**Kick-off: air motor spindle with a right-angle air connection**

Owners of CNC lathes and special machines want to drill, mill and grind small features without buying a powered tool station. We will sell them a straight air motor spindle that sits in an ordinary tool holder. There is little room behind the holder, so the hoses leave at 90 degrees. Plan for 1,500 a year.

**It must fit**
- A split holder with a 22 mm bore. The body is 22 mm, +0/-0.01, and slides through the bore when it is fitted.
- Tools with 4 mm h6 shanks, which go in at least 35 mm.
- Push-in hoses, 6 mm for supply and 8 mm for exhaust. The customer supplies filtered, oiled air at 5 bar, with a valve outside.

**Targets**
- Free speed 6,000 to 9,000 rpm, right-hand. Stall torque at least 0.3 N m at 5 bar.
- Cutting loads: 150 N of thrust, 50 N of outward pull, and 30 N sideways where the tool comes out.
- Run-out at most 0.003 mm on a test bar, close to the spindle.
- Length at most 150 mm without the tool. The fittings reach at most 65 mm below the axis.
- The front 12 mm is no wider than 13 mm, to get between neighbouring tools.
- Mass at most 350 g with fittings.
- It works in coolant spray and chips.
- One person changes the tool with two open spanners. Worn motor parts can be changed on the customer's bench.
- Factory cost below 350 euros, bought parts included.

Our precision turning and grinding shop will make it. There is no money for dies or moulds, and one fitter builds the units by hand.

---

**What a 22 mm holder leaves inside**

The body has to be one smooth cylinder, and anything wider must come off before it passes through the holder. A steel tube 22 mm across with a 1.5 mm wall weighs about 90 g over 119 mm, a quarter of the 350 g limit, so I need not use aluminium, which a split clamp would mark. I choose hardened stainless steel 420 with a 1.5 mm wall, which leaves a 19 mm bore for the motor and gears.

**Torque from 5 bar**

A vane motor suits this bore. A 12.1 mm rotor turns in a 14 mm cylinder bore that is 0.9 mm off centre, so each of five vanes slides 1.8 mm. When the inlet closes behind a chamber, its leading vane reaches about 7.5 mm from the axis and its trailing vane 6.4 mm. The torque is 0.5 MPa x 24 mm x (7.5² - 6.4²)/2, about 0.09 N m. I expect the rotor to run free at about 30,000 rpm, which needs a test.

Direct drive would be far too fast. For 0.3 N m it would also need a rotor 80 mm long. Even without the gears the spindle would then be about 166 mm long, against 150 allowed.

**One gear stage on the axis**

A 4:1 reduction gives about 7,500 rpm and 0.36 N m. A second 4:1 stage would drop the speed to about 1,900 rpm. A simple gear pair with a 12-tooth pinion needs a 48-tooth wheel; at module 0.4 that is 20 mm across, too big for the bore. A planetary stage fits: 12-tooth sun, three 12-tooth planets and a 36-tooth ring, so 1 + 36/12 = 4. A 25 degree pressure angle avoids undercut on 12 teeth.

The ring gear is a separate piece. Cut into the housing, its 15.4 mm root circle could not be broached past the 14.5 mm lip that stops the carrier's bearing. The planets run in grease on 2 mm dowel pins.

The carrier has its own bearing and drives the spindle through a slot and tang with 0.08 mm of play. Made in one piece with the spindle, it would let gear forces and housing errors disturb the tool.

**Thrust, pull and run-out**

Two single bearings with a spring between them would be cheap, but the 50 N pull would overcome a 20 N preload. So a matched back-to-back pair of angular contact bearings sits in front, clamped between the nose's shoulder and the dust cover. Thrust goes into the shoulder and pull into the cover. A third bearing at the rear is preloaded by a 20 N wave washer.

The 30 N side load acts 26.2 mm ahead of the pair's centre, and the rear bearing is 21.3 mm behind it. The pair carries 67 N and the rear bearing 37 N. Bending in the 8 mm journal, with its 4.2 mm tool bore, is 786 N mm / 46.5 mm³ = 17 MPa, so stiffness and true running matter more than strength. The collet taper is ground true to the journals.

The cost limit keeps precision bearings to the spindle. Rotor and carrier run in catalogue ball bearings 684, 686 and 688.

**A grip inside 13 mm**

A set screw would push the tool off centre, so a slit collet closes on the shank all round. It sits in an 8 degree taper under an 11.7 mm nut with an M9x0.5 thread. An off-centre lip in the nut hooks the collet's head and draws it out on loosening. Flats of 8 mm on the spindle and 11 mm on the nut take the two spanners.

**Air round a right angle**

The pipes screw into the rear cap, so they come off for fitting. The joints are 16.2 mm across corners. Parallel pipes would have to stand so far apart that they overhung the sides of the 18.9 mm cap. I splay them 10 degrees each way instead, and the joints begin where the pipes are 17.7 mm apart. Bores are 3.5 mm for supply and 4 mm for exhaust.

With its angled drillings the cap is the busiest piece to machine. In aluminium 7075 it cuts faster than in stainless, which serves the cost target. A nitrile gasket parts supply from exhaust, squeezed from 1 to 0.8 mm in a recess, while the lands beside it clamp the motor metal on metal.

**Keeping coolant out**

A rubbing seal would cost torque. Leak air from the motor passes the gears and blows out through two 0.1 mm gaps round the spindle. Coolant that gets past the first gap meets the spindle's collar, is slung into a gutter and leaves by four drains.

**Made from bar**

At 1,500 a year and without dies, almost everything is turned from bar.
- Housing, nose and spindle are hardened and then ground. They need thread reliefs and lead-in chamfers.
- Rotor, end plates, thrust ring and gears are of nitriding steel, which moves little in treatment. The rotor has a neck behind the sun gear for the hob to run out, and its sawn slots have curved floors that clear the journals.
- The cylinder is bearing steel, hardened, ground and honed. Lands between its ports carry the vanes.
- The vanes are milled from phenolic laminate sheet, and the gasket is cut from sheet.

Bearings, wave washers, pins, O-rings, push-in joints, copper washers and hoses are bought.

**Two cartridges and a tube**

1. Bearings, spacer, nose, wave washer, lock nut and dust cover go onto the spindle.
2. The rotor gets its rear plate and bearing, springs, vanes and cylinder. A rotor spacer chosen by length sets 0.02 mm at each end of the rotor; front plate and bearing follow.
3. Thrust ring, ring gear and the carrier with its planets are meshed by hand in the open. Gasket and cap close the rear.
4. This cartridge slides into the housing from behind, and the cap screws it tight.
5. The nose goes in from the front. The tang finds its slot before the thread catches.
6. Pipes, joints, hoses and collet follow.

The motor's reaction, about 0.36 N m, acts to unscrew the cap, so the cap gets low-strength thread locker as well as its clamping friction.

**Check against the brief**

- Holder: met; ground to 22 +0/-0.01, with nothing wider once the pipes are off.
- Shank depth: met, 41 mm against 35.
- Hoses: met, push-in 6 and 8 mm.
- Free speed: to be tested; about 7,500 rpm expected, right-hand.
- Stall torque: to be tested; 0.36 N m is calculated before friction, and it varies with where the rotor stops. Just past the inlet, with the chamber ahead leaked empty, it is only 0.5 x 24 x (6.4² - 6.05²)/2 x 4, about 105 N mm. The inlet ports must reach further round the bore unless a leakage sum shows 0.3 N m.
- Cutting loads: journal bending is low, 17 MPa; bearing life and the collet's grip are to be worked out and tested.
- Run-out: to be tested. A P4 inner ring may run out 0.0025 mm, at the tool 0.0025 x 47.5/21.3 = 0.0056 mm, so the taper must be finish-ground with the spindle turning in its own bearings.
- Length: met, at most about 136 mm of 150, including the joints' overhang at the rear.
- Reach: met, 56 mm of 65.
- Slim front: met, 11.7 mm wide over 14.7 mm; 13 over 12 is asked.
- Mass: met, about 310 g of 350, estimated.
- Coolant: to be tested. The gaps are protected only while air flows, so the air must stay on during spraying, which keeps the motor turning. For idle spells a separate air feed must be added.
- Tool change: met, with 8 and 11 mm spanners. Both must be thin: the nut's flats are 2.8 mm long, and only 2.5 mm of the spindle's flats stays free behind the tightened nut.
- Bench service: not shown yet; the cap unscrews and the motor draws out, but the front rotor bearing needs a small puller before the vanes can be changed. That strains its balls, so a service kit needs a new bearing with a matched spacer.
- Cost: not costed. The aluminium cap and catalogue bearings serve it, but all pieces must be priced before release.
- One fitter: not shown; 1,500 a year leaves about an hour each, so a build must be timed.

Some weak spots stay open. The spindle's wall is only 0.7 mm between thread root and taper mouth; its stress under the tightened collet must be worked out. The planets turn on plain pins at about 22,500 rpm, or 2.4 m/s, so their wear needs a test. The vanes wear too. The motor has only 0.01 mm of room all round in the housing, so the holder must be clamped lightly, to a limit still to be worked out. The collet must never be tightened empty.

design.py (build123d, millimetres) builds the pieces and their assembly, and ends with product, the parts list, where each made piece names the folder of its shop programs. Its other words: bodies: what moves as one, the first standing still; joins: how the copies of a body hold; joints: a tree, each at 0 in the pose drawn; after: joints that move first; holds_by: the pair that keeps a setting, or hand, or load; flexible: thin and springy; couples: gears, screws, belts and cables; followers: pushed along until they touch; springs: their two ends; order: each copy with the way it comes from, and how far; show: about six seconds of the product at work; stands: false if it is held, hung or bolted down; mounted: what a wall, door or bench holds; comes_out: pulls right out; prop: only held or worked on; planet: wheels on a carrier; part_of: the larger machine; yearly: how many are made in a year; spec: the ratings, loads, sizes and flows of such a product; fills: oil, gas, sand, potting or vacuum in a vessel, not drawn. Part 1 of 2:

FILE: design.py
"""Air motor spindle, 22 mm, 90 degree air connection: vane motor, 4:1 planetary stage, collet spindle.

Round pieces lie along their own z, from the front (tool end) to the rear; profiles are (diameter, z).
"""
from math import acos, cos, degrees, pi, radians, sin, sqrt, tan

from build123d import *


BODY_D, LENGTH, PROJECTION, TOOL_DEPTH = 22, 119, 14.7, 41  # the body is +0/-0.01, for a 22 mm holder
AXIS_HEIGHT = 58.6
EDGE, BREAK = 0.3, 0.15  # chamfers, broken edges
PITCH = 0.5  # of all fine threads
RELIEF, UNDERCUT, OVERCUT = 1, 0.8, 0.2  # thread reliefs: width, under a male and over a female thread
PLAY, PILOT_PLAY = 0.04, 0.02  # running fits, and ground pilots that centre

# Bearings: bore, outside, width; outer rings slide into H6 seats, inner rings are a light press on js5 journals
SPINDLE_BEARING = (8, 16, 4)  # angular contact: a matched pair back to back in front, the third sprung
CARRIER_BEARING = (8, 16, 5)  # 688
FRONT_BEARING = (6, 13, 5)  # 686
REAR_BEARING = (4, 9, 4)  # 684
JOURNAL_D, SEAT_D, RING_W = SPINDLE_BEARING
HUB_D, FRONT_JOURNAL_D, REAR_JOURNAL_D = CARRIER_BEARING[0], FRONT_BEARING[0], REAR_BEARING[0]
RING_SHIFT = 0.04  # half a rotor bearing's axial play, which the preload takes up

# Wave washers: outside, bore, thickness, fitted height
SPINDLE_WAVE = (15.6, 12.8, 0.2, 0.9)  # 1.9 high when free
ROTOR_WAVE = (8.8, 7.2, 0.15, 0.8)  # 1.1 high when free

# Housing, nose and dust cover
NOSE_L, NOSE_CHAMFER, TAIL_CHAMFER = 24.5, 1.3, 0.7
BODY_THREAD, BODY_THREAD_L, SPIGOT_L, TAIL_BEARING_SINK = 20, 5, 9, 1  # M20x0.5 at both ends of the housing
STACK_D, SHOULDER_D, LIP_D, LIP_W = 19, 13, 14.5, 1.5
COVER_D, COVER_H, COVER_GAP, NOTCH_W, NOTCH_DEPTH, NOTCH_R = 18.5, 2, 0.3, 1.5, 1.2, 8
COVER_THREAD, COVER_L, COVER_BORE, MAZE_GAP = 17, 7.5, 14, 0.1  # M17x0.5
GUTTER_D, GUTTER_W, DRAIN_D, DRAINS = 13, 2, 0.8, 4

# Spindle, collet and nut
SPINDLE_D, SPINDLE_AF, SPINDLE_FLAT_Z, FLAT_L = 9, 8, 6.2, 2.8  # M9x0.5, flats for an 8 mm spanner
SPINDLE_OUT, SPINDLE_THREAD_L, COLLAR_D, COLLAR_Z = 10, 7.5, 10.4, 13
TOOL_BORE, TAPER_D, TAPER_ANGLE, TAPER_END_D, TAPER_HOLE_L = 4.2, 7, 8, 5.4, 11
TANG_D, TANG_W, TANG_L, TANG_LEAD = 7, 3, 6.5, 0.3  # it is in its slot before the nose's thread catches
SPACER_D, LOCK_NUT_D, LOCK_NUT_AF, LOCK_NUT_L = 10.4, 11, 10, 3.5  # M8x0.5
NUT_D, NUT_L, NUT_TIP_D, NUT_CONE_L, NUT_AF, NUT_FLAT_Z = 11.7, 11.2, 8.4, 3.2, 11, 3.7  # flats for an 11 mm spanner
LATCH_D, LATCH_OFFSET, LATCH_Z, LATCH_W, NUT_RECESS_D = 7.55, 0.3, 2.9, 0.7, 8  # the lip is bored off centre
COLLET_L, COLLET_SINK, COLLET_FACE_D, COLLET_HEAD_D, COLLET_HEAD_L, HEAD_ANGLE = 14, 0.3, 5.8, 7.6, 2.3, 30
COLLET_NECK_D, COLLET_NECK_L, COLLET_TAIL_D, COLLET_MOUTH_L = 6.4, 1.4, 5.2, 0.5
SLITS, SLIT_W, SLIT_SAW_D, SLIT_SAW_R, SLIT_RUN = 8, 0.5, 10, 5.5, 8.6  # the saw's centre ends so far from the axis and from the open end
SHANK_D, SHANK_L, OVERHANG = 4, 40, 13
COLLET_BORE = SHANK_D - 0.02  # it springs onto a 4 h6 shank

# Planetary stage
MODULE, PRESSURE_ANGLE, BACKLASH = 0.4, 25, 0.04
SUN_TEETH, PLANET_TEETH, PLANETS, GEAR_W, GEAR_FLOAT = 12, 12, 3, 6, 0.1
RING_TEETH = SUN_TEETH + 2 * PLANET_TEETH
RATIO = 1 + RING_TEETH / SUN_TEETH
ORBIT_R = MODULE * (SUN_TEETH + PLANET_TEETH) / 2
RING_TIP_D, KEYWAY_DEPTH = 13.8, 1.7  # tips shortened to clear the planets' roots
CARRIER_D, CARRIER_T, CARRIER_COLLAR_L, HUB_L, HUB_GAP = 13.4, 5, 0.5, 9.5, 0.5
PLANET_PIN_D, PLANET_PIN_L, PLANET_PIN_IN, PIN_SEAT_D, PIN_SEAT_L = 2, 10, 4.1, 1.99, 4.2
THRUST_D, THRUST_BORE, THRUST_L, THRUST_BOSS_L, THRUST_RECESS_D, NECK_D = 18.9, 6, 4, 2, 9, 3.7

# Vane motor; angles run anticlockwise from the right, seen from the rear, and the rotor seals at the bottom
BORE_D, ECCENTRICITY, CYLINDER_L, SEAL_GAP = 14, 0.9, 24, 0.05
ROTOR_D, ROTOR_L = BORE_D - 2 * (ECCENTRICITY + SEAL_GAP), CYLINDER_L - PLAY
VANES, SLOT_W, SLOT_FLOOR_R, SLOT_FLAT_L, SAW_D = 5, 1.5, 2, 11.5, 32
VANE_T, VANE_H, VANE_L = 1.4, 3.9, 23.9
VANE_NOTCH_W, VANE_NOTCH_DEPTH, POCKET_D, POCKET_FLOOR_R = 1.5, 1.2, 1.4, 1.25  # the spring's seats in vane and rotor
SPRING_D, SPRING_WIRE, SPRING_COILS, SPRING_FREE = 1.3, 0.1, 14, 6
WEB, FRONT_HOLE_D, REAR_HOLE_D, WEB_GAP, REAR_FLOAT = 1, 8.4, 5.8, 0.1, 0.2  # end plates
PORT_D, PORT_R, PORT_STEP, INLET_ANGLE, EXHAUST_ANGLES = 3, 7, 8, 215, (-35, 0, 35)
GROOVE_W, GROOVE_R, FLAT_R, FLAT_Z, EXHAUST_SLOT_L = 4, 7.7, 8, 3, 9
PIN_D, PIN_L, PIN_R, PIN_HOLE_D, PIN_DEPTH = 1.5, 12, 8, 1.6, 3.8
GASKET_T, GASKET_SQUEEZE, GASKET_BORE, GASKET_W, GASKET_Y = 1, 0.2, 9, 14.4, 0.8

# Cap, pipes and push-in joints
CAP_D, CAP_L, CAP_AF, CAP_COLLAR_L = 18.9, 12.2, 17, 1.8
RECESS_W, RECESS_DEPTH, BOSS_D = GASKET_W + 0.2, GASKET_T - GASKET_SQUEEZE, GASKET_BORE - 0.2
DUCT_WALL, DUCT_ANGLE, KIDNEY_DEPTH = 0.8, 55, 5.5
PIPE_FROM_END, PIPE_OFFSET, SPLAY, PIPE_SEAT, SEAT_ANGLE = 6, 4.3, 10, 2.8, 30
INLET_THREAD, EXHAUST_THREAD = 5.5, 6  # M5.5x0.5 and M6x0.5
STUD_L, TAP_L, PORT_DEPTH, PIPE_WALL = 6.5, 7.3, 8.3, 1
GLAND_L, GLAND_OVER, GLAND_UNDER, GLAND_R, CORD = 1.2, 0.2, 0.7, 0.5, 0.6  # the O-ring's room, over and under the thread's diameter
PIPE_D, PIPE_L, PIPE_NECK_D, PIPE_NECK_Z, PIPE_NECK_L, PIPE_AF = 7, 29.5, 8, 16.5, 4, 6.9  # flats for a 7 mm spanner
G_THREAD, G_PITCH, G_DEPTH = 9.73, 0.907, 6  # G1/8
JOINT_AF, JOINT_HEX_L, JOINT_D, JOINT_L, RELEASE_D, RELEASE_L = 14, 12, 12.5, 24.5, 11.5, 5
WASHER_D, WASHER_BORE, WASHER_T = 8, 4.2, 1.5
INLET_HOSE, EXHAUST_HOSE, HOSE_IN, HOSE_OUT = 6, 8, 17, 3  # push-in 6 and push-in 8

# Stations along the axis, from the dust cover's face
NOSE_X = COVER_H + COVER_GAP
SEAM_X = NOSE_X + NOSE_L
SHOULDER_X = COVER_L + 2 * RING_W
LOCK_NUT_X = SEAM_X + SPIGOT_L - TAIL_BEARING_SINK
TAIL_BEARING_X = LOCK_NUT_X - RING_W
TANG_X = LOCK_NUT_X + LOCK_NUT_L
CARRIER_X = TANG_X + HUB_GAP
RING_X = CARRIER_X + HUB_L
CARRIER_BEARING_X = RING_X - CARRIER_BEARING[2]
PLANET_X = RING_X + CARRIER_COLLAR_L + CARRIER_T + GEAR_FLOAT
THRUST_X = PLANET_X + GEAR_W + GEAR_FLOAT
FRONT_PLATE_X = THRUST_X + THRUST_L
CYLINDER_X = FRONT_PLATE_X + FRONT_BEARING[2] + WEB
REAR_PLATE_X = CYLINDER_X + CYLINDER_L
REAR_BEARING_X = REAR_PLATE_X + WEB + REAR_FLOAT
ROTOR_WAVE_X = REAR_BEARING_X + REAR_BEARING[2]
GASKET_X = ROTOR_WAVE_X + ROTOR_WAVE[3]
CAP_X = GASKET_X
ROTOR_X = PLANET_X + GEAR_FLOAT
VANE_X = CYLINDER_X + CYLINDER_L / 2


def steps(z, *lands):
    """A stepped profile that starts at z; each land is (diameter, z of its end)."""
    points = []
    for d, end in lands:
        points += [(d, z), (d, end)]
        z = end
    return points


def chamfered(profile, front=EDGE, rear=EDGE):
    """The profile with its two ends chamfered; negative sizes for a bore."""
    (d0, z0), *middle, (d1, z1) = profile
    start = [(d0 - 2 * front, z0)] * bool(front) + [(d0, z0 + abs(front))]
    return start + middle + [(d1, z1 - abs(rear))] + [(d1 - 2 * rear, z1)] * bool(rear)


def half_section(outside, inside=None):
    inside = inside or [(0, outside[0][1]), (0, outside[-1][1])]
    with BuildSketch(Plane.XZ) as section:
        Polygon(*dict.fromkeys((d / 2, z) for d, z in inside + outside[::-1]), align=None)
    return section.sketch


def polar(r, angle):
    return r * cos(radians(angle)), r * sin(radians(angle))


def drilled(d, depth, start=0, point=140):
    """A blind hole with its drill point, as a profile."""
    return [(d, start), (d, depth), (0, depth + d / 2 / tan(radians(point / 2)))]


def cavity(profile):
    """The room of a stepped hole."""
    with BuildPart() as room:
        revolve(half_section(profile), Axis.Z)
    return room.part


def flank(teeth, root_d, tip_d, thinning):
    """Three points (radius, angle) of an involute flank, from root or base circle to tip."""
    base_r = MODULE * teeth / 2 * cos(radians(PRESSURE_ANGLE))
    involute = lambda a: tan(a) - a
    half = (pi * MODULE / 2 - thinning) / (MODULE * teeth) + involute(radians(PRESSURE_ANGLE))
    low = max(base_r, root_d / 2)
    return [(r, degrees(half - involute(acos(base_r / r)))) for r in (low, (2 * low + tip_d / 2) / 3, tip_d / 2)]


def toothed(teeth, root_d, tip_d, thinning):
    points = flank(teeth, root_d, tip_d, thinning)
    with BuildSketch() as tooth:
        with BuildLine():
            left = ThreePointArc(*[polar(r, a) for r, a in points])
            right = ThreePointArc(*[polar(r, -a) for r, a in points])
            ThreePointArc(left @ 1, (tip_d / 2, 0), right @ 1)
            Polyline(left @ 0, (0, 0), right @ 0)
        make_face()
    with BuildSketch() as wheel:
        Circle(root_d / 2)
        with PolarLocations(0, teeth):
            add(tooth.sketch)
    return wheel.sketch


def pinion(teeth):
    return toothed(teeth, MODULE * (teeth - 2.5), MODULE * (teeth + 2), BACKLASH)


def pinion_blank(teeth):
    """The teeth's ends slope back from the root: they slide into mesh, and only the hub's faces bear."""
    root_d, tip_d = MODULE * (teeth - 2.5) - BREAK, MODULE * (teeth + 2)
    return [(root_d, 0), (tip_d, EDGE), (tip_d, GEAR_W - EDGE), (root_d, GEAR_W)]


HOUSING_L = LENGTH - CAP_L - SEAM_X
PILOT_D = STACK_D - PILOT_PLAY  # of the ring gear and the motor
NOSE_PILOT_D = STACK_D - PILOT_PLAY / 2
HOUSING_OUT = [(BODY_D - 2 * BREAK, 0), (BODY_D, BREAK), (BODY_D, HOUSING_L - 2 * TAIL_CHAMFER), (BODY_D - 2 * TAIL_CHAMFER, HOUSING_L)]
STACK_START, STACK_END = BODY_THREAD_L + RELIEF, HOUSING_L - BODY_THREAD_L - RELIEF
LIP_Z = CARRIER_BEARING_X - SEAM_X
HOUSING_IN = [*steps(0, (BODY_THREAD, BODY_THREAD_L), (BODY_THREAD + OVERCUT, STACK_START)),
              *chamfered(steps(STACK_START, (STACK_D, LIP_Z - LIP_W), (LIP_D, LIP_Z), (CARRIER_BEARING[1], RING_X - SEAM_X)), -EDGE, -BREAK),
              *chamfered(steps(RING_X - SEAM_X, (STACK_D, STACK_END)), 0, -EDGE),
              *steps(STACK_END, (BODY_THREAD + OVERCUT, HOUSING_L - BODY_THREAD_L), (BODY_THREAD, HOUSING_L))]


def make_housing():
    with BuildPart() as housing:
        revolve(half_section(HOUSING_OUT, HOUSING_IN), Axis.Z)
    return housing.part


NOSE_END = NOSE_L + SPIGOT_L
NOSE_OUT = [*chamfered(steps(0, (BODY_D, NOSE_L)), NOSE_CHAMFER, BREAK),
            *chamfered(steps(NOSE_L, (BODY_THREAD - UNDERCUT, NOSE_L + RELIEF), (BODY_THREAD, NOSE_L + BODY_THREAD_L)), 0),
            *chamfered(steps(NOSE_L + BODY_THREAD_L, (NOSE_PILOT_D, NOSE_END)), 0)]
NOSE_IN = [*steps(0, (COVER_THREAD, COVER_L - NOSE_X - RELIEF), (COVER_THREAD + OVERCUT, COVER_L - NOSE_X)),
           *chamfered(steps(COVER_L - NOSE_X, (SEAT_D, SHOULDER_X - NOSE_X), (SHOULDER_D, TAIL_BEARING_X - SPINDLE_WAVE[3] - NOSE_X), (SEAT_D, NOSE_END)), -BREAK, -BREAK)]


def make_nose():
    with BuildPart() as nose:
        revolve(half_section(NOSE_OUT, NOSE_IN), Axis.Z)
    return nose.part


COVER_OUT = chamfered(steps(0, (COVER_D, COVER_H), (COVER_THREAD - UNDERCUT, COVER_H + RELIEF), (COVER_THREAD, COVER_L)), EDGE, 2 * EDGE)
GUTTER_Z = COLLAR_Z - SPINDLE_OUT - GUTTER_W / 2
COVER_IN = steps(0, (SPINDLE_D + 2 * MAZE_GAP, GUTTER_Z), (GUTTER_D, GUTTER_Z + GUTTER_W), (COLLAR_D + 2 * MAZE_GAP, COVER_L - RELIEF), (COVER_BORE, COVER_L))
DRAIN_Z, DRAIN_ANGLES = COVER_H + RELIEF / 2, [k * 360 / DRAINS for k in range(DRAINS)]


def make_dust_cover():
    """The motor's leak air blows out through both narrow gaps. Coolant that passes the first is slung into the gutter
    by the spindle's collar, and drains out behind the cover's flange."""
    with BuildPart() as cover:
        revolve(half_section(COVER_OUT, COVER_IN), Axis.Z)
        with BuildSketch():  # notches for a pin spanner
            with PolarLocations(NOTCH_R + NOTCH_W, 2):
                SlotCenterToCenter(2 * NOTCH_W, NOTCH_W)
        extrude(amount=NOTCH_DEPTH, mode=Mode.SUBTRACT)
        for angle in DRAIN_ANGLES:
            with BuildSketch(Plane.YZ.rotated((0, 0, angle))):
                with Locations((0, DRAIN_Z)):
                    Circle(DRAIN_D / 2)
            extrude(amount=COVER_D, mode=Mode.SUBTRACT)
    return cover.part


TANG_Z = SPINDLE_OUT + TANG_X
SPINDLE_L = TANG_Z + TANG_L
LOCK_THREAD_Z = SPINDLE_OUT + LOCK_NUT_X + RELIEF - EDGE
TAPER_L = (TAPER_D - TAPER_END_D) / 2 / tan(radians(TAPER_ANGLE))
TOOL_BORE_L = TOOL_DEPTH - PROJECTION + SPINDLE_OUT
SHAFT_OUT = [*chamfered(steps(0, (SPINDLE_D, COLLAR_Z), (COLLAR_D, SPINDLE_OUT + COVER_L), (JOURNAL_D, LOCK_THREAD_Z - RELIEF),
                              (JOURNAL_D - UNDERCUT, LOCK_THREAD_Z), (JOURNAL_D, TANG_Z)), EDGE, (JOURNAL_D - TANG_D) / 2),
             *chamfered(steps(TANG_Z, (TANG_D, SPINDLE_L)), 0)[1:]]
SHAFT_IN = [(TAPER_D, 0), (TAPER_END_D, TAPER_L), (TAPER_END_D, TAPER_HOLE_L),
            (TOOL_BORE, TAPER_HOLE_L + (TAPER_END_D - TOOL_BORE) / 2 * tan(radians(20))), *drilled(TOOL_BORE, TOOL_BORE_L)[1:], (0, SPINDLE_L)]


def make_spindle():
    with BuildPart() as spindle:
        revolve(half_section(SHAFT_OUT, SHAFT_IN), Axis.Z)
        for z, length, across in ((SPINDLE_FLAT_Z, FLAT_L, SPINDLE_AF), (TANG_Z, TANG_L, TANG_W - 2 * PLAY)):  # spanner flats, tang
            with BuildSketch(Plane.XY.offset(z)):
                Circle(SPINDLE_D)
                Rectangle(across, 2 * SPINDLE_D, mode=Mode.SUBTRACT)
            extrude(amount=length, mode=Mode.SUBTRACT)
        chamfer(spindle.edges().filter_by(Axis.Y).group_by(Axis.Z)[-1], TANG_LEAD)
    return spindle.part


def make_sleeve(outside, bore, length):
    with BuildPart() as sleeve:
        with BuildSketch():
            Circle(outside / 2)
            Circle(bore / 2, mode=Mode.SUBTRACT)
        extrude(amount=length)
    return sleeve.part


BEARING_SPACER = (SPACER_D, JOURNAL_D + 0.1, TAIL_BEARING_X - SHOULDER_X)
ROTOR_SPACER = (FRONT_HOLE_D - WEB_GAP, FRONT_JOURNAL_D + PILOT_PLAY / 2, WEB + PLAY / 2 + RING_SHIFT)  # lengths are sorted, and matched to the bearing
THRUST_OUT = chamfered(steps(0, (CARRIER_D, THRUST_BOSS_L), (THRUST_D, THRUST_L)))
THRUST_IN = chamfered(steps(0, (THRUST_BORE, THRUST_L - RELIEF), (THRUST_RECESS_D, THRUST_L)), -BREAK, 0)


def make_bearing_spacer():
    return make_sleeve(*BEARING_SPACER)


def make_rotor_spacer():
    return make_sleeve(*ROTOR_SPACER)


def make_thrust_ring():
    """Its boss reaches into the ring gear and backs the planets' hubs; its bore leads the motor's oily leak air to the gears."""
    with BuildPart() as ring:
        revolve(half_section(THRUST_OUT, THRUST_IN), Axis.Z)
        with Locations((0, -PIN_R)):
            Hole(PIN_HOLE_D / 2)
    return ring.part


LOCK_NUT_OUT = chamfered(steps(0, (LOCK_NUT_D, LOCK_NUT_L)))


def make_lock_nut():
    with BuildPart() as nut:
        revolve(half_section(LOCK_NUT_OUT, steps(0, (JOURNAL_D, LOCK_NUT_L))), Axis.Z)
        Box(LOCK_NUT_AF, 2 * LOCK_NUT_D, 3 * LOCK_NUT_L, mode=Mode.INTERSECT)
    return nut.part


def head_cone(d):
    """How far behind the collet's face its head cone is d across."""
    return (d - COLLET_FACE_D) / 2 / tan(radians(HEAD_ANGLE))


def taper(z):
    """The diameter of the collet's taper, z behind its face."""
    return TAPER_D - 2 * (z + COLLET_SINK - PROJECTION + SPINDLE_OUT) * tan(radians(TAPER_ANGLE))


COLLET_TAPER_Z = COLLET_HEAD_L + COLLET_NECK_L
COLLET_TAIL_Z = COLLET_TAPER_Z + (taper(COLLET_TAPER_Z) - COLLET_TAIL_D) / 2 / tan(radians(TAPER_ANGLE))
COLLET_OUT = [(COLLET_FACE_D, 0), *steps(head_cone(COLLET_HEAD_D), (COLLET_HEAD_D, COLLET_HEAD_L), (COLLET_NECK_D, COLLET_TAPER_Z)),
              (taper(COLLET_TAPER_Z), COLLET_TAPER_Z), *steps(COLLET_TAIL_Z, (COLLET_TAIL_D, COLLET_L))]
COLLET_IN = [(COLLET_BORE + 2 * EDGE, 0), *steps(COLLET_MOUTH_L, (COLLET_BORE, COLLET_L))]


def make_collet():
    """Its tail stands out of the nut, so that fingers can tilt it into and out of the latch."""
    with BuildPart() as collet:
        revolve(half_section(COLLET_OUT, COLLET_IN), Axis.Z)
        for k in range(SLITS):  # slits from the front and the rear in turn
            with BuildSketch(Plane.XZ.rotated((0, 0, k * 360 / SLITS))):
                with Locations((SLIT_SAW_R, k % 2 * COLLET_L)):
                    SlotCenterToCenter(2 * SLIT_RUN, SLIT_SAW_D, rotation=90)
            extrude(amount=SLIT_W / 2, both=True, mode=Mode.SUBTRACT)
    return collet.part


NUT_THREAD_Z = LATCH_Z + LATCH_W + RELIEF
LATCH_PILOT_D = LATCH_D - 2 * LATCH_OFFSET - OVERCUT
NUT_OUT = [(NUT_TIP_D, 0), *chamfered(steps(NUT_CONE_L, (NUT_D, NUT_L)), 0)]
NUT_IN = steps(0, (COLLET_FACE_D, COLLET_SINK)) + steps(COLLET_SINK + head_cone(NUT_RECESS_D), (NUT_RECESS_D, LATCH_Z),
                                                        (LATCH_PILOT_D, LATCH_Z + LATCH_W), (SPINDLE_D + OVERCUT, NUT_THREAD_Z), (SPINDLE_D, NUT_L))


def make_collet_nut():
    with BuildPart() as nut:
        revolve(half_section(NUT_OUT, NUT_IN), Axis.Z)
        with BuildSketch(Plane.XY.offset(LATCH_Z)):  # this leaves a crescent, which hooks the collet's head while it stands straight
            with Locations((0, LATCH_OFFSET)):
                Circle(LATCH_D / 2)
        extrude(amount=LATCH_W, mode=Mode.SUBTRACT)
        with BuildSketch(Plane.XY.offset(NUT_FLAT_Z)):  # four spanner flats
            Circle(NUT_D)
            Rectangle(NUT_AF, NUT_AF, mode=Mode.SUBTRACT)
        extrude(amount=FLAT_L, mode=Mode.SUBTRACT)
    return nut.part


CARRIER_L = HUB_L + CARRIER_COLLAR_L + CARRIER_T
CARRIER_OUT = chamfered(steps(0, (HUB_D, HUB_L), (COLLAR_D, HUB_L + CARRIER_COLLAR_L), (CARRIER_D, CARRIER_L)))
PLANET_ANGLES = [90 + k * 360 / PLANETS for k in range(PLANETS)]


def make_carrier():
    with BuildPart() as carrier:
        revolve(half_section(CARRIER_OUT), Axis.Z)
        with BuildSketch():  # slot for the spindle's tang
            Rectangle(TANG_W, CARRIER_D)
        extrude(amount=TANG_L, mode=Mode.SUBTRACT)
        chamfer(carrier.edges().filter_by(Axis.Y).group_by(Axis.Z)[0], TANG_LEAD)
        with Locations(*[(*polar(ORBIT_R, a), CARRIER_L) for a in PLANET_ANGLES]):
            add(cavity(drilled(PIN_SEAT_D, PIN_SEAT_L, point=118)), rotation=(180, 0, 0), mode=Mode.SUBTRACT)
    return carrier.part


def make_planet():
    """Nitrided all over; its reamed bore runs in grease on a hardened pin."""
    with BuildPart() as planet:
        extrude(pinion(PLANET_TEETH), GEAR_W)
        revolve(half_section(pinion_blank(PLANET_TEETH)), Axis.Z, mode=Mode.INTERSECT)
        Hole((PLANET_PIN_D + PLAY) / 2)
    return planet.part


RING_L = THRUST_X + THRUST_BOSS_L - RING_X
RING_OUT = chamfered(steps(0, (PILOT_D, RING_L)))
RING_GAPS = (RING_TEETH, RING_TIP_D, MODULE * (RING_TEETH + 2.5), -BACKLASH)


def make_ring_gear():
    """It slides into the housing with the motor, keyed to it by the front locating pin, and the cap clamps it."""
    with BuildPart() as ring:
        revolve(half_section(RING_OUT), Axis.Z)
        extrude(toothed(*RING_GAPS).rotate(Axis.Z, 180 / RING_TEETH), RING_L, mode=Mode.SUBTRACT)
        with Locations((0, -PIN_R, RING_L)):
            Box(PIN_HOLE_D, PIN_R, 2 * KEYWAY_DEPTH, mode=Mode.SUBTRACT)
    return ring.part


ROTOR_BODY_Z = CYLINDER_X + PLAY / 2 - ROTOR_X
ROTOR_OUT = [*steps(GEAR_W, (NECK_D, FRONT_PLATE_X - ROTOR_X)),
             *chamfered(steps(FRONT_PLATE_X - ROTOR_X, (FRONT_JOURNAL_D, ROTOR_BODY_Z), (ROTOR_D, ROTOR_BODY_Z + ROTOR_L),
                              (REAR_HOLE_D - WEB_GAP, REAR_BEARING_X + RING_SHIFT - ROTOR_X), (REAR_JOURNAL_D, ROTOR_WAVE_X - ROTOR_X)))]
SUN_OUT = [pinion_blank(SUN_TEETH)[0], *steps(EDGE, (MODULE * (SUN_TEETH + 2), GEAR_W))]


def make_rotor():
    """The wave washer pushes it forward through both bearings onto the thrust ring, so that the spacer alone sets its end gaps."""
    with BuildPart() as rotor:
        extrude(pinion(SUN_TEETH), GEAR_W)
        revolve(half_section(SUN_OUT), Axis.Z, mode=Mode.INTERSECT)
        revolve(half_section(ROTOR_OUT), Axis.Z)
        for k in range(VANES):  # sawn slots, whose floors rise clear of the journals, and a pocket in each for the spring
            with BuildSketch(Plane.XZ.rotated((0, 0, k * 360 / VANES))):
                with Locations((SLOT_FLOOR_R + SAW_D / 2, VANE_X - ROTOR_X)):
                    SlotCenterToCenter(SLOT_FLAT_L, SAW_D, rotation=90)
            extrude(amount=SLOT_W / 2, both=True, mode=Mode.SUBTRACT)
            with BuildSketch(Plane.YZ.rotated((0, 0, k * 360 / VANES)).offset(POCKET_FLOOR_R)):
                with Locations((0, VANE_X - ROTOR_X)):
                    Circle(POCKET_D / 2)
            extrude(amount=SLOT_FLOOR_R, mode=Mode.SUBTRACT)
    return rotor.part


def make_vane():
    """The tip lies on the y axis; the curved inner edge follows the slot's floor."""
    with BuildPart() as vane:
        with BuildSketch():
            with Locations((SAW_D / 2 - VANE_H, 0)):
                SlotCenterToCenter(SLOT_FLAT_L, SAW_D, rotation=90)
            Rectangle(VANE_H, VANE_L, align=(Align.MAX, Align.CENTER), mode=Mode.INTERSECT)
            with Locations((-VANE_H, 0)):  # notch for the spring
                Rectangle(2 * VANE_NOTCH_DEPTH, VANE_NOTCH_W, mode=Mode.SUBTRACT)
        extrude(amount=VANE_T / 2, both=True)
    return vane.part


def vane_tip(angle):
    """How far from the rotor's axis a vane's tip stands when it touches the bore."""
    along, across = ECCENTRICITY * sin(radians(angle)), ECCENTRICITY * abs(cos(radians(angle)))
    return along + sqrt((BORE_D / 2) ** 2 - (across + VANE_T / 2) ** 2)


def spring_length(angle):
    return vane_tip(angle) - VANE_H + VANE_NOTCH_DEPTH - POCKET_FLOOR_R


def make_vane_spring(angle):
    return make_sleeve(SPRING_D, SPRING_D - 2 * SPRING_WIRE, spring_length(angle))


PORT_ZS = (PORT_STEP, 2 * PORT_STEP, CYLINDER_L)
FRONT_PLATE_L, REAR_PLATE_L = CYLINDER_X - FRONT_PLATE_X, GASKET_X - REAR_PLATE_X
FRONT_PIN_X = RING_X + RING_L - KEYWAY_DEPTH
FRONT_PIN_DEPTH = FRONT_PIN_X + PIN_L + EDGE - CYLINDER_X
CYLINDER_OUT = chamfered(steps(0, (PILOT_D, CYLINDER_L)), EDGE, 0)


def make_cylinder():
    with BuildPart() as cylinder:
        revolve(half_section(CYLINDER_OUT), Axis.Z)
        with Locations((0, ECCENTRICITY)):
            Hole(BORE_D / 2)
        inlet = Plane.YZ.rotated((0, 0, INLET_ANGLE))
        with BuildSketch(inlet.offset(GROOVE_R)):  # inlet groove
            with Locations((0, CYLINDER_L)):
                SlotCenterToCenter(2 * (CYLINDER_L - PORT_STEP), GROOVE_W, rotation=90)
        extrude(amount=GROOVE_W, mode=Mode.SUBTRACT)
        with BuildSketch(inlet):  # inlet ports
            with Locations(*[(0, z) for z in PORT_ZS]):
                Circle(PORT_D / 2)
        extrude(amount=PILOT_D, mode=Mode.SUBTRACT)
        with Locations((FLAT_R, 0, FLAT_Z)):  # exhaust flat
            Box(PILOT_D, PILOT_D, CYLINDER_L, align=(Align.MIN, Align.CENTER, Align.MIN), mode=Mode.SUBTRACT)
        with BuildSketch(Plane.YZ):  # exhaust slots
            with Locations(*[(ECCENTRICITY, z) for z in PORT_ZS]):
                SlotOverall(EXHAUST_SLOT_L, PORT_D)
        extrude(amount=PILOT_D, mode=Mode.SUBTRACT)
        with Locations(Location((0, -PIN_R, 0), (180, 0, 0))):
            Hole(PIN_HOLE_D / 2, FRONT_PIN_DEPTH)
        with Locations((0, -PIN_R, CYLINDER_L)):
            Hole(PIN_HOLE_D / 2, PIN_DEPTH)
    return cylinder.part


FRONT_PLATE_OUT = chamfered(steps(0, (PILOT_D, FRONT_PLATE_L)), EDGE, 0)
FRONT_PLATE_IN = chamfered(steps(0, (FRONT_BEARING[1], FRONT_BEARING[2] + WEB_GAP), (FRONT_HOLE_D, FRONT_PLATE_L)), -BREAK, 0)
REAR_PLATE_OUT = chamfered(steps(0, (PILOT_D, REAR_PLATE_L)), BREAK, 0)
REAR_PLATE_IN = chamfered(steps(0, (REAR_HOLE_D, WEB), (REAR_BEARING[1], REAR_PLATE_L)), 0, -BREAK)
PORTS = [polar(PORT_R, a) for a in (INLET_ANGLE, *EXHAUST_ANGLES)]
GASKET_HOLES = [polar(PORT_R, angle) for a in EXHAUST_ANGLES for angle in (a, 180 - a)]  # it fits either face up


def make_front_plate():
    with BuildPart() as plate:
        revolve(half_section(FRONT_PLATE_OUT, FRONT_PLATE_IN), Axis.Z)
        with Locations((0, -PIN_R)):
            Hole(PIN_HOLE_D / 2)
    return plate.part


def make_rear_plate():
    with BuildPart() as plate:
        revolve(half_section(REAR_PLATE_OUT, REAR_PLATE_IN), Axis.Z)
        with Locations(*PORTS):
            Hole(PORT_D / 2)
        with Locations((0, -PIN_R)):
            Hole(PIN_HOLE_D / 2)
    return plate.part


def make_port_gasket():
    with BuildPart() as gasket:
        with BuildSketch():
            Circle(STACK_D / 2)
            with Locations((0, GASKET_Y)):
                Rectangle(2 * STACK_D, GASKET_W, mode=Mode.INTERSECT)
            Circle(GASKET_BORE / 2, mode=Mode.SUBTRACT)
            with Locations(*GASKET_HOLES):
                Circle(PORT_D / 2, mode=Mode.SUBTRACT)
        extrude(amount=GASKET_T)
    return gasket.part


CAP_END = LENGTH - CAP_X
CAP_SPIGOT_L = CAP_END - CAP_L
CAP_PORT_Z = CAP_END - PIPE_FROM_END
DUCT_L = CAP_PORT_Z + 1
CAP_OUT = [*chamfered(steps(0, (STACK_D - 2 * PLAY, CAP_SPIGOT_L - BODY_THREAD_L)), BREAK, 0),
           *chamfered(steps(CAP_SPIGOT_L - BODY_THREAD_L, (BODY_THREAD, CAP_SPIGOT_L), (CAP_D, CAP_END)))]
SIDES = {-1: INLET_THREAD, 1: EXHAUST_THREAD}


def port_seat(side):
    """The small end of the cone in the cap that a pipe seats on; its z points out along the pipe."""
    out = Vector(*polar(1, side * SPLAY - 90))
    return Plane(Vector(side * PIPE_OFFSET, 0, CAP_PORT_Z) + out * PIPE_SEAT, x_dir=(0, 0, 1), z_dir=out)


def seat_cone(thread, d):
    """Where a pipe's seat, which also leads its O-ring in, is d across."""
    return (d - thread - GLAND_OVER) / 2 / tan(radians(SEAT_ANGLE))


def duct(side):
    """The drilling from the cap's face to a port, as wide as the pipe's bore: diameter, radius and angle."""
    d = SIDES[side] - 2 * PIPE_WALL
    return d, (CAP_D - d) / 2 - DUCT_WALL, 90 - side * (90 - DUCT_ANGLE)


def make_rear_cap():
    with BuildPart() as cap:
        revolve(half_section(CAP_OUT), Axis.Z)
        with BuildSketch(Plane.XY.offset(CAP_SPIGOT_L + CAP_COLLAR_L)):  # spanner flats
            Circle(CAP_D)
            Rectangle(2 * CAP_D, CAP_AF, mode=Mode.SUBTRACT)
        extrude(amount=CAP_L, mode=Mode.SUBTRACT)
        with BuildSketch():  # recess for the gasket; the lands above and below it clamp the motor, metal on metal
            with Locations((0, GASKET_Y)):
                Rectangle(2 * CAP_D, RECESS_W)
            Circle(BOSS_D / 2, mode=Mode.SUBTRACT)  # the boss holds the gasket's bore and backs the wave washer
        extrude(amount=RECESS_DEPTH, mode=Mode.SUBTRACT)
        for side, thread in SIDES.items():
            duct_d, duct_r, angle = duct(side)
            with BuildSketch():  # arc slot between the duct and the rear plate's ports
                SlotArc(CenterArc((0, 0), PORT_R, angle, side * (EXHAUST_ANGLES[0] - DUCT_ANGLE)), PORT_D)
            extrude(amount=KIDNEY_DEPTH, mode=Mode.SUBTRACT)
            with Locations(polar(duct_r, angle)):
                add(cavity(drilled(duct_d, DUCT_L)), mode=Mode.SUBTRACT)
            port = [*steps(-CAP_D, (PIPE_D, -seat_cone(thread, PIPE_D))), *steps(0, (thread + GLAND_OVER, GLAND_L), (thread, TAP_L)),
                    *drilled(thread - PITCH, PORT_DEPTH, TAP_L)]
            with Locations(port_seat(side)):  # socket that steadies the pipe, cone seat, O-ring gland, thread, tap drill
                add(cavity(port), rotation=(180, 0, 0), mode=Mode.SUBTRACT)
        with Locations(Location((0, -PIN_R, 0), (180, 0, 0))):
            Hole(PIN_HOLE_D / 2, PIN_DEPTH)
    return cap.part


def pipe_outside(thread):
    """From the small end of the cone that seats in the cap."""
    body_d = PIPE_D - PILOT_PLAY
    return chamfered(steps(-STUD_L, (thread, seat_cone(thread, thread)))
                     + steps(seat_cone(thread, body_d), (body_d, PIPE_NECK_Z), (PIPE_NECK_D, PIPE_NECK_Z + PIPE_NECK_L), (G_THREAD, PIPE_L)), EDGE, 2 * EDGE)


def make_pipe(stud):
    with BuildPart() as pipe:
        revolve(half_section(pipe_outside(stud)), Axis.Z)
        with BuildSketch(Plane.XZ):  # the thread's round relief holds the O-ring
            with Locations(((stud - GLAND_UNDER) / 2, 0)):
                RectangleRounded(PIPE_D, GLAND_L, GLAND_R, align=(Align.MIN, Align.MAX))
        revolve(axis=Axis.Z, mode=Mode.SUBTRACT)
        Hole(stud / 2 - PIPE_WALL)
        with BuildSketch(Plane.XY.offset(PIPE_NECK_Z)):  # spanner flats
            Circle(PIPE_NECK_D)
            Rectangle(2 * PIPE_NECK_D, PIPE_AF, mode=Mode.SUBTRACT)
        extrude(amount=PIPE_NECK_L, mode=Mode.SUBTRACT)
    return pipe.part


def make_inlet_pipe():
    return make_pipe(INLET_THREAD)


def make_exhaust_pipe():
    return make_pipe(EXHAUST_THREAD)


# Bought parts

def make_joint(hose):
    with BuildPart() as joint:
        with BuildSketch():
            RegularPolygon(JOINT_AF / 2, 6, major_radius=False, rotation=30)
        extrude(amount=JOINT_HEX_L)
        revolve(half_section(chamfered(steps(0, (JOINT_AF + 3, JOINT_HEX_L)), 1.5, 1.5)), Axis.Z, mode=Mode.INTERSECT)
        revolve(half_section(chamfered(steps(JOINT_HEX_L, (JOINT_D, JOINT_L)), 0)), Axis.Z)
        inside = steps(0, (G_THREAD, G_DEPTH + WASHER_T), (hose - 2, JOINT_L + RELEASE_L - HOSE_IN), (hose, JOINT_L - RELEASE_L), (hose + 3, JOINT_L - RELEASE_L + 1), (hose + 2, JOINT_L))
        add(cavity(inside), mode=Mode.SUBTRACT)
    return joint.part


def make_release_collar(hose):
    with BuildPart() as collar:
        outside = steps(-RELEASE_L, (hose + 3, 1 - RELEASE_L), (hose + 2, 0), (RELEASE_D, 2), (hose + 2, RELEASE_L - 2), (RELEASE_D, RELEASE_L))
        revolve(half_section(chamfered(outside, 0), steps(-RELEASE_L, (hose - 0.2, 2 - RELEASE_L), (hose, RELEASE_L))), Axis.Z)
    return collar.part


def make_hose(hose):
    """Only the end that sits in the joint."""
    return make_sleeve(hose, hose - 2, HOSE_IN + HOSE_OUT)


def make_o_ring(thread):
    with BuildPart() as ring:
        Torus((thread - 1 + CORD) / 2, CORD / 2)
    return ring.part


def make_inner_ring(bore, outside, width):
    with BuildPart() as ring:
        revolve(half_section(steps(0, (bore + 0.32 * (outside - bore), width)), chamfered(steps(0, (bore, width)), -BREAK, -BREAK)), Axis.Z)
    return ring.part


def make_outer_ring(bore, outside, width):
    """With the balls and shields, which stand back from its faces."""
    rim, shield = outside - 0.25 * (outside - bore), bore + 0.32 * (outside - bore) + 0.1
    with BuildPart() as ring:
        revolve(half_section(chamfered(steps(0, (outside, width)), BREAK, BREAK), steps(0, (rim, EDGE), (shield, width - EDGE), (rim, width))), Axis.Z)
    return ring.part


def make_wave_washer(outside, bore, thickness, height):
    rise = (height - thickness) / 2
    rims = [Edge.make_spline([(*polar(d / 2, a), rise + rise * cos(radians(3 * a))) for a in range(0, 360, 10)], periodic=True) for d in (bore, outside)]
    with BuildPart() as washer:
        extrude(Face.make_surface_from_curves(*rims), thickness, dir=(0, 0, 1))
    return washer.part


def make_pin(d, length):
    with BuildPart() as pin:
        revolve(half_section(chamfered(steps(0, (d, length)), BREAK, BREAK)), Axis.Z)
    return pin.part


def at(x, angle=0, r=0):
    """A place on the product's axis, or r off it at an angle seen from the rear."""
    return Plane.YZ.location * Pos(0, AXIS_HEIGHT, x) * Rot(0, 0, angle) * Pos(r, 0, 0)


def on_pipe(side, z=0):
    return at(CAP_X) * port_seat(side).offset(z).location

VANE_ANGLES = [90 + k * 360 / VANES for k in range(VANES)]
JOINT_Z = PIPE_L - G_DEPTH
HOSE_Z = JOINT_Z + JOINT_L + RELEASE_L - HOSE_IN
SPINDLE_BEARING_XS = (COVER_L, COVER_L + RING_W, TAIL_BEARING_X)

if __name__ == "__main__":
    planet, vane = make_planet(), make_vane()
    springs = [at(VANE_X, a, POCKET_FLOOR_R) * Rot(0, 90, 0) * make_vane_spring(a) for a in VANE_ANGLES]
    assembly = Compound(children=[
        at(SEAM_X) * make_housing(),  # Housing-1
        at(NOSE_X) * make_nose(),  # Nose-1
        at(0) * make_dust_cover(),  # Dust cover-1
        at(-SPINDLE_OUT) * make_spindle(),  # Spindle-1
        *[at(x) * make_inner_ring(*SPINDLE_BEARING) for x in SPINDLE_BEARING_XS],  # Spindle bearing inner
        *[at(x) * make_outer_ring(*SPINDLE_BEARING) for x in SPINDLE_BEARING_XS],  # Spindle bearing outer
        at(SHOULDER_X) * make_bearing_spacer(),  # Bearing spacer-1
        at(TAIL_BEARING_X - SPINDLE_WAVE[3]) * make_wave_washer(*SPINDLE_WAVE),  # Wave washer-1
        at(LOCK_NUT_X) * make_lock_nut(),  # Lock nut-1
        at(COLLET_SINK - PROJECTION) * make_collet(),  # Collet-1
        at(-PROJECTION) * make_collet_nut(),  # Collet nut-1
        at(-PROJECTION - OVERHANG) * make_pin(SHANK_D, SHANK_L),  # Test bar-1
        at(CARRIER_X) * make_carrier(),  # Carrier-1
        at(CARRIER_BEARING_X) * make_inner_ring(*CARRIER_BEARING),  # Carrier bearing inner-1
        at(CARRIER_BEARING_X) * make_outer_ring(*CARRIER_BEARING),  # Carrier bearing outer-1
        *[at(CARRIER_X + CARRIER_L - PLANET_PIN_IN, a, ORBIT_R) * make_pin(PLANET_PIN_D, PLANET_PIN_L) for a in PLANET_ANGLES],  # Planet pin
        *[at(PLANET_X, a, ORBIT_R) * Rot(0, 0, 180 / PLANET_TEETH) * planet for a in PLANET_ANGLES],  # Planet
        at(RING_X) * make_ring_gear(),  # Ring gear-1
        at(THRUST_X) * make_thrust_ring(),  # Thrust ring-1
        at(FRONT_PLATE_X) * make_front_plate(),  # Front plate-1
        at(FRONT_PLATE_X - RING_SHIFT) * make_inner_ring(*FRONT_BEARING),  # Front rotor bearing inner-1
        at(FRONT_PLATE_X) * make_outer_ring(*FRONT_BEARING),  # Front rotor bearing outer-1
        at(CYLINDER_X - WEB - RING_SHIFT) * make_rotor_spacer(),  # Rotor spacer-1
        at(ROTOR_X, VANE_ANGLES[0]) * make_rotor(),  # Rotor-1
        *[at(VANE_X, a, vane_tip(a)) * Rot(90, 0, 0) * vane for a in VANE_ANGLES],  # Vane
        springs[0],  # Top vane spring-1
        *[springs[1], springs[4]],  # Side vane spring
        *[springs[2], springs[3]],  # Low vane spring
        at(CYLINDER_X) * make_cylinder(),  # Cylinder-1
        *[at(x, -90, PIN_R) * make_pin(PIN_D, PIN_L) for x in (FRONT_PIN_X, REAR_PLATE_X - PIN_DEPTH + EDGE)],  # Locating pin
        at(REAR_PLATE_X) * make_rear_plate(),  # Rear plate-1
        at(REAR_BEARING_X + RING_SHIFT) * make_inner_ring(*REAR_BEARING),  # Rear rotor bearing inner-1
        at(REAR_BEARING_X) * make_outer_ring(*REAR_BEARING),  # Rear rotor bearing outer-1
        at(ROTOR_WAVE_X) * make_wave_washer(*ROTOR_WAVE),  # Rotor wave washer-1
        at(GASKET_X) * make_port_gasket(),  # Port gasket-1
        at(CAP_X) * make_rear_cap(),  # Rear cap-1
        on_pipe(-1) * make_inlet_pipe(),  # Inlet pipe-1
        on_pipe(1) * make_exhaust_pipe(),  # Exhaust pipe-1
        on_pipe(-1, -GLAND_L / 2) * make_o_ring(INLET_THREAD),  # Inlet O-ring-1
        on_pipe(1, -GLAND_L / 2) * make_o_ring(EXHAUST_THREAD),  # Exhaust O-ring-1
        *[on_pipe(side, PIPE_L) * make_sleeve(WASHER_D, WASHER_BORE, WASHER_T) for side in SIDES],  # Sealing washer
        on_pipe(-1, JOINT_Z) * make_joint(INLET_HOSE),  # Inlet joint-1
        on_pipe(1, JOINT_Z) * make_joint(EXHAUST_HOSE),  # Exhaust joint-1
        on_pipe(-1, JOINT_Z + JOINT_L) * make_release_collar(INLET_HOSE),  # Inlet collar-1
        on_pipe(1, JOINT_Z + JOINT_L) * make_release_collar(EXHAUST_HOSE),  # Exhaust collar-1
        on_pipe(-1, HOSE_Z) * make_hose(INLET_HOSE),  # Inlet hose-1
        on_pipe(1, HOSE_Z) * make_hose(EXHAUST_HOSE),  # Exhaust hose-1
    ])


def made(name, material, finish, *threads):
    return {name: {"folder": name.lower().replace(" ", "_"), "material": material, "finish": finish, "threads": list(threads)}}


def threaded(male, d, start, end, pitch=PITCH, plane=Plane.XY):
    return {"male": male, "d": d, "pitch": pitch, "from": list(plane.offset(start).origin), "to": list(plane.offset(end).origin)}


def bearing(name, bought):
    return {f"{name} {ring}": {"bought": bought, "material": "bearing steel 100Cr6", "finish": "ground steel"} for ring in ("inner", "outer")}


def air_line(name, stud, hose):
    joint = f"push-in pneumatic fitting, female G1/8, {hose} mm tube, straight, 10 bar"
    return {**made(f"{name} pipe", "stainless steel 420", "stainless steel", threaded(True, stud, -STUD_L, -GLAND_L),
                   threaded(True, G_THREAD, PIPE_NECK_Z + PIPE_NECK_L, PIPE_L, G_PITCH)),
            f"{name} O-ring": {"bought": f"ORING {stud - 1:g}x{CORD}", "material": "rubber NBR", "finish": "black rubber"},
            f"{name} joint": {"bought": joint, "material": "brass", "finish": "nickel", "threads": [threaded(False, G_THREAD, 0, G_DEPTH + 1, G_PITCH)]},
            f"{name} collar": {"bought": joint, "material": "pom", "finish": "#2a6fc0 plastic", "flexible": True},
            f"{name} hose": {"bought": f"polyurethane air tube {hose} x {hose - 2}, 10 bar", "material": "TPU", "finish": "black plastic"}}


def way(place):
    """The z direction of a place."""
    return list(place.z_axis.direction)


def put(*copies, side=1, travel=15):
    """One step for each copy or bearing, from the rear (1), the front (-1) or along a direction."""
    return [{"put": [c] if isinstance(c, str) else c, "from": side if isinstance(side, list) else [side, 0, 0], "travel": travel} for c in copies]


def rings(name, n=1):
    return [f"{name} inner-{n}", f"{name} outer-{n}"]


def line_steps(name, n):
    out = way(on_pipe(LINES[name]))
    pipe = [{"put": [f"{name} pipe-1"]}, *put(f"{name} O-ring-1", side=[-c for c in out]), *put(f"Sealing washer-{n}", [f"{name} joint-1", f"{name} collar-1"], side=out)]
    return [{"group": name, "steps": pipe}, *put(f"@{name}", f"{name} hose-1", side=out, travel=20)]


def hinge(name, on, place):
    return {"name": name, "type": "hinge", "on": on, "moves": name, "at": list(place.position), "axis": [-1, 0, 0]}


def radial(angle):
    return [0, *polar(1, angle)]


SPRINGS = ["Top vane spring-1", "Side vane spring-1", "Low vane spring-1", "Low vane spring-2", "Side vane spring-2"]
EACH_VANE, EACH_PLANET = list(enumerate(VANE_ANGLES, 1)), list(enumerate(PLANET_ANGLES, 1))
LINES = {"Inlet": -1, "Exhaust": 1}

product = {
    "name": "Air motor spindle, 22 mm, with 90 degree air connection",
    "yearly": 1500,
    "part_of": "CNC lathe", "stands": False, "mounted": ["Housing-1"],
    "pieces": {
        **made("Housing", "stainless steel 420", "polished stainless steel", threaded(False, BODY_THREAD, 0, BODY_THREAD_L),
               threaded(False, BODY_THREAD, HOUSING_L - BODY_THREAD_L, HOUSING_L)),
        **made("Nose", "stainless steel 420", "polished stainless steel", threaded(False, COVER_THREAD, 0, COVER_L - NOSE_X - RELIEF),
               threaded(True, BODY_THREAD, NOSE_L + RELIEF, NOSE_L + BODY_THREAD_L)),
        **made("Dust cover", "stainless steel 303", "stainless steel", threaded(True, COVER_THREAD, COVER_H + RELIEF, COVER_L)),
        **made("Spindle", "stainless steel 420", "stainless steel", threaded(True, SPINDLE_D, 0, SPINDLE_THREAD_L), threaded(True, JOURNAL_D, LOCK_THREAD_Z, TANG_Z)),
        **made("Bearing spacer", "alloy steel 42CrMo4", "ground steel"),
        **made("Lock nut", "alloy steel 42CrMo4", "steel", threaded(False, JOURNAL_D, 0, LOCK_NUT_L)),
        **made("Collet", "alloy steel 42CrMo4", "ground steel"),
        **made("Collet nut", "stainless steel 420", "stainless steel", threaded(False, SPINDLE_D, NUT_THREAD_Z, NUT_L)),
        **made("Carrier", "alloy steel 42CrMo4", "ground steel"),
        **made("Planet", "nitriding steel 31CrMoV9", "steel"),
        **made("Ring gear", "nitriding steel 31CrMoV9", "steel"),
        **made("Thrust ring", "nitriding steel 31CrMoV9", "ground steel"),
        **made("Front plate", "nitriding steel 31CrMoV9", "ground steel"),
        **made("Rotor spacer", "alloy steel 42CrMo4", "ground steel"),
        **made("Rotor", "nitriding steel 31CrMoV9", "ground steel"),
        **made("Vane", "phenolic laminate", "brown plastic"),
        **made("Top vane spring", "spring steel", "steel"),  # all five are one part, named by the length that it has in its place
        **made("Side vane spring", "spring steel", "steel"),
        **made("Low vane spring", "spring steel", "steel"),
        **made("Cylinder", "bearing steel 100Cr6", "ground steel"),
        **made("Rear plate", "nitriding steel 31CrMoV9", "ground steel"),
        **made("Port gasket", "rubber NBR", "black rubber"),
        **made("Rear cap", "aluminium 7075-T6", "black anodised", threaded(True, BODY_THREAD, CAP_SPIGOT_L - BODY_THREAD_L, CAP_SPIGOT_L),
               *[threaded(False, d, -GLAND_L, -TAP_L, plane=port_seat(side)) for side, d in SIDES.items()]),
        **air_line("Inlet", INLET_THREAD, INLET_HOSE),
        **air_line("Exhaust", EXHAUST_THREAD, EXHAUST_HOSE),
        **bearing("Spindle bearing", "angular contact bearing 718/8, 8 x 16 x 4, 15 deg, P4, universally matched, light preload, greased"),
        **bearing("Carrier bearing", "BEARING 688"),
        **bearing("Front rotor bearing", "BEARING 686"),
        **bearing("Rear rotor bearing", "BEARING 684"),
        "Wave washer": {"bought": "wave spring washer for bearing 625, 15.6 x 12.8 x 0.2, 20 N", "material": "spring steel", "finish": "bright steel", "flexible": True},
        "Rotor wave washer": {"bought": "wave spring washer for bearing 684, 8.8 x 7.2 x 0.15, 10 N", "material": "spring steel", "finish": "bright steel", "flexible": True},
        "Sealing washer": {"bought": "flat sealing washer for a G1/8 socket, 4.2 x 8 x 1.5, copper", "material": "copper, annealed", "finish": "copper"},
        "Planet pin": {"bought": f"hardened dowel pin {PLANET_PIN_D} m6 x {PLANET_PIN_L}, steel, ISO 8734", "material": "hardened steel, 60 HRC", "finish": "ground steel"},
        "Locating pin": {"bought": f"ISO2338 {PIN_D}x{PIN_L}"},
        "Test bar": {"bought": "ground test bar 4 h6 x 40", "material": "hardened steel, 60 HRC", "finish": "ground steel", "prop": True},
    },
    "bodies": {
        "frame": ["Housing-1"],
        "spindle": ["Spindle-1", "Bearing spacer-1", "Lock nut-1", "Carrier-1", "Carrier bearing inner-1",
                    *[f"Spindle bearing inner-{n}" for n in (1, 2, 3)], *[f"Planet pin-{n}" for n, _ in EACH_PLANET]],
        "nut": ["Collet nut-1", "Collet-1"],
        "tool": ["Test bar-1"],
        "rotor": ["Rotor-1", "Rotor spacer-1", "Front rotor bearing inner-1", "Rear rotor bearing inner-1", *SPRINGS],
        **{f"planet {n}": [f"Planet-{n}"] for n, _ in EACH_PLANET},
        **{f"vane {n}": [f"Vane-{n}"] for n, _ in EACH_VANE},
    },
    "joins": [["Carrier-1", "Carrier bearing inner-1", "press"],
              ["Rotor-1", "Front rotor bearing inner-1", "press"], ["Rotor-1", "Rear rotor bearing inner-1", "press"],
              *[[f"Planet pin-{n}", "Carrier-1", "press"] for n, _ in EACH_PLANET],
              ["Rear cap-1", "Housing-1", "glue"], ["Nose-1", "Housing-1", "glue"], ["Dust cover-1", "Nose-1", "glue"], ["Lock nut-1", "Spindle-1", "glue"],
              ["Collet-1", "Collet nut-1", "snap"],
              *[[f"{name} hose-1", f"{name} collar-1", "clamp"] for name in LINES]],  # by the grab ring, which lets go when the collar is pressed
    "joints": [hinge("rotor", "frame", at(VANE_X)), hinge("spindle", "frame", at(SHOULDER_X)),
               {**hinge("nut", "spindle", at(-PROJECTION)), "type": "screw", "pitch": PITCH, "range": [0, 360 * (NUT_L - NUT_THREAD_Z) / PITCH],
                "holds_by": ["Collet-1", "Spindle-1"], "comes_out": True},
               {**hinge("tool", "nut", at(-PROJECTION)), "type": "slide", "range": [SHANK_L - OVERHANG - TOOL_DEPTH, SHANK_L - OVERHANG + 3], "after": {"nut": 720},
                "holds_by": ["Collet-1", "Test bar-1"], "comes_out": True},
               *[hinge(f"planet {n}", "spindle", at(PLANET_X, a, ORBIT_R)) for n, a in EACH_PLANET],
               *[{"name": f"vane {n}", "type": "slide", "on": "rotor", "moves": f"vane {n}", "at": list(at(VANE_X, a, vane_tip(a)).position), "axis": radial(a),
                  "range": [vane_tip(-90) - vane_tip(a), vane_tip(90) - vane_tip(a)]} for n, a in EACH_VANE]],
    "couples": [{"follows": "spindle", "drive": "rotor", "ratio": 1 / RATIO, "between": ["Planet-1", "Rotor-1"], "planet": True},
                *[{"follows": f"planet {n}", "drive": "rotor", "ratio": (1 / RATIO - 1) * SUN_TEETH / PLANET_TEETH, "between": [f"Planet-{n}", "Rotor-1"], "planet": True} for n, _ in EACH_PLANET]],
    "followers": [{"joint": f"vane {n}", "between": [f"Vane-{n}", "Cylinder-1"], "toward": 1} for n, _ in EACH_VANE],
    "springs": [{"copy": SPRINGS[n - 1], "from": ["rotor", list(at(VANE_X, a, POCKET_FLOOR_R).position)],
                 "to": [f"vane {n}", list(at(VANE_X, a, POCKET_FLOOR_R + spring_length(a)).position)]} for n, a in EACH_VANE],
    "fills": [{"in": "Ring gear-1", "of": "high-speed gear grease", "litres": 0.0002}],
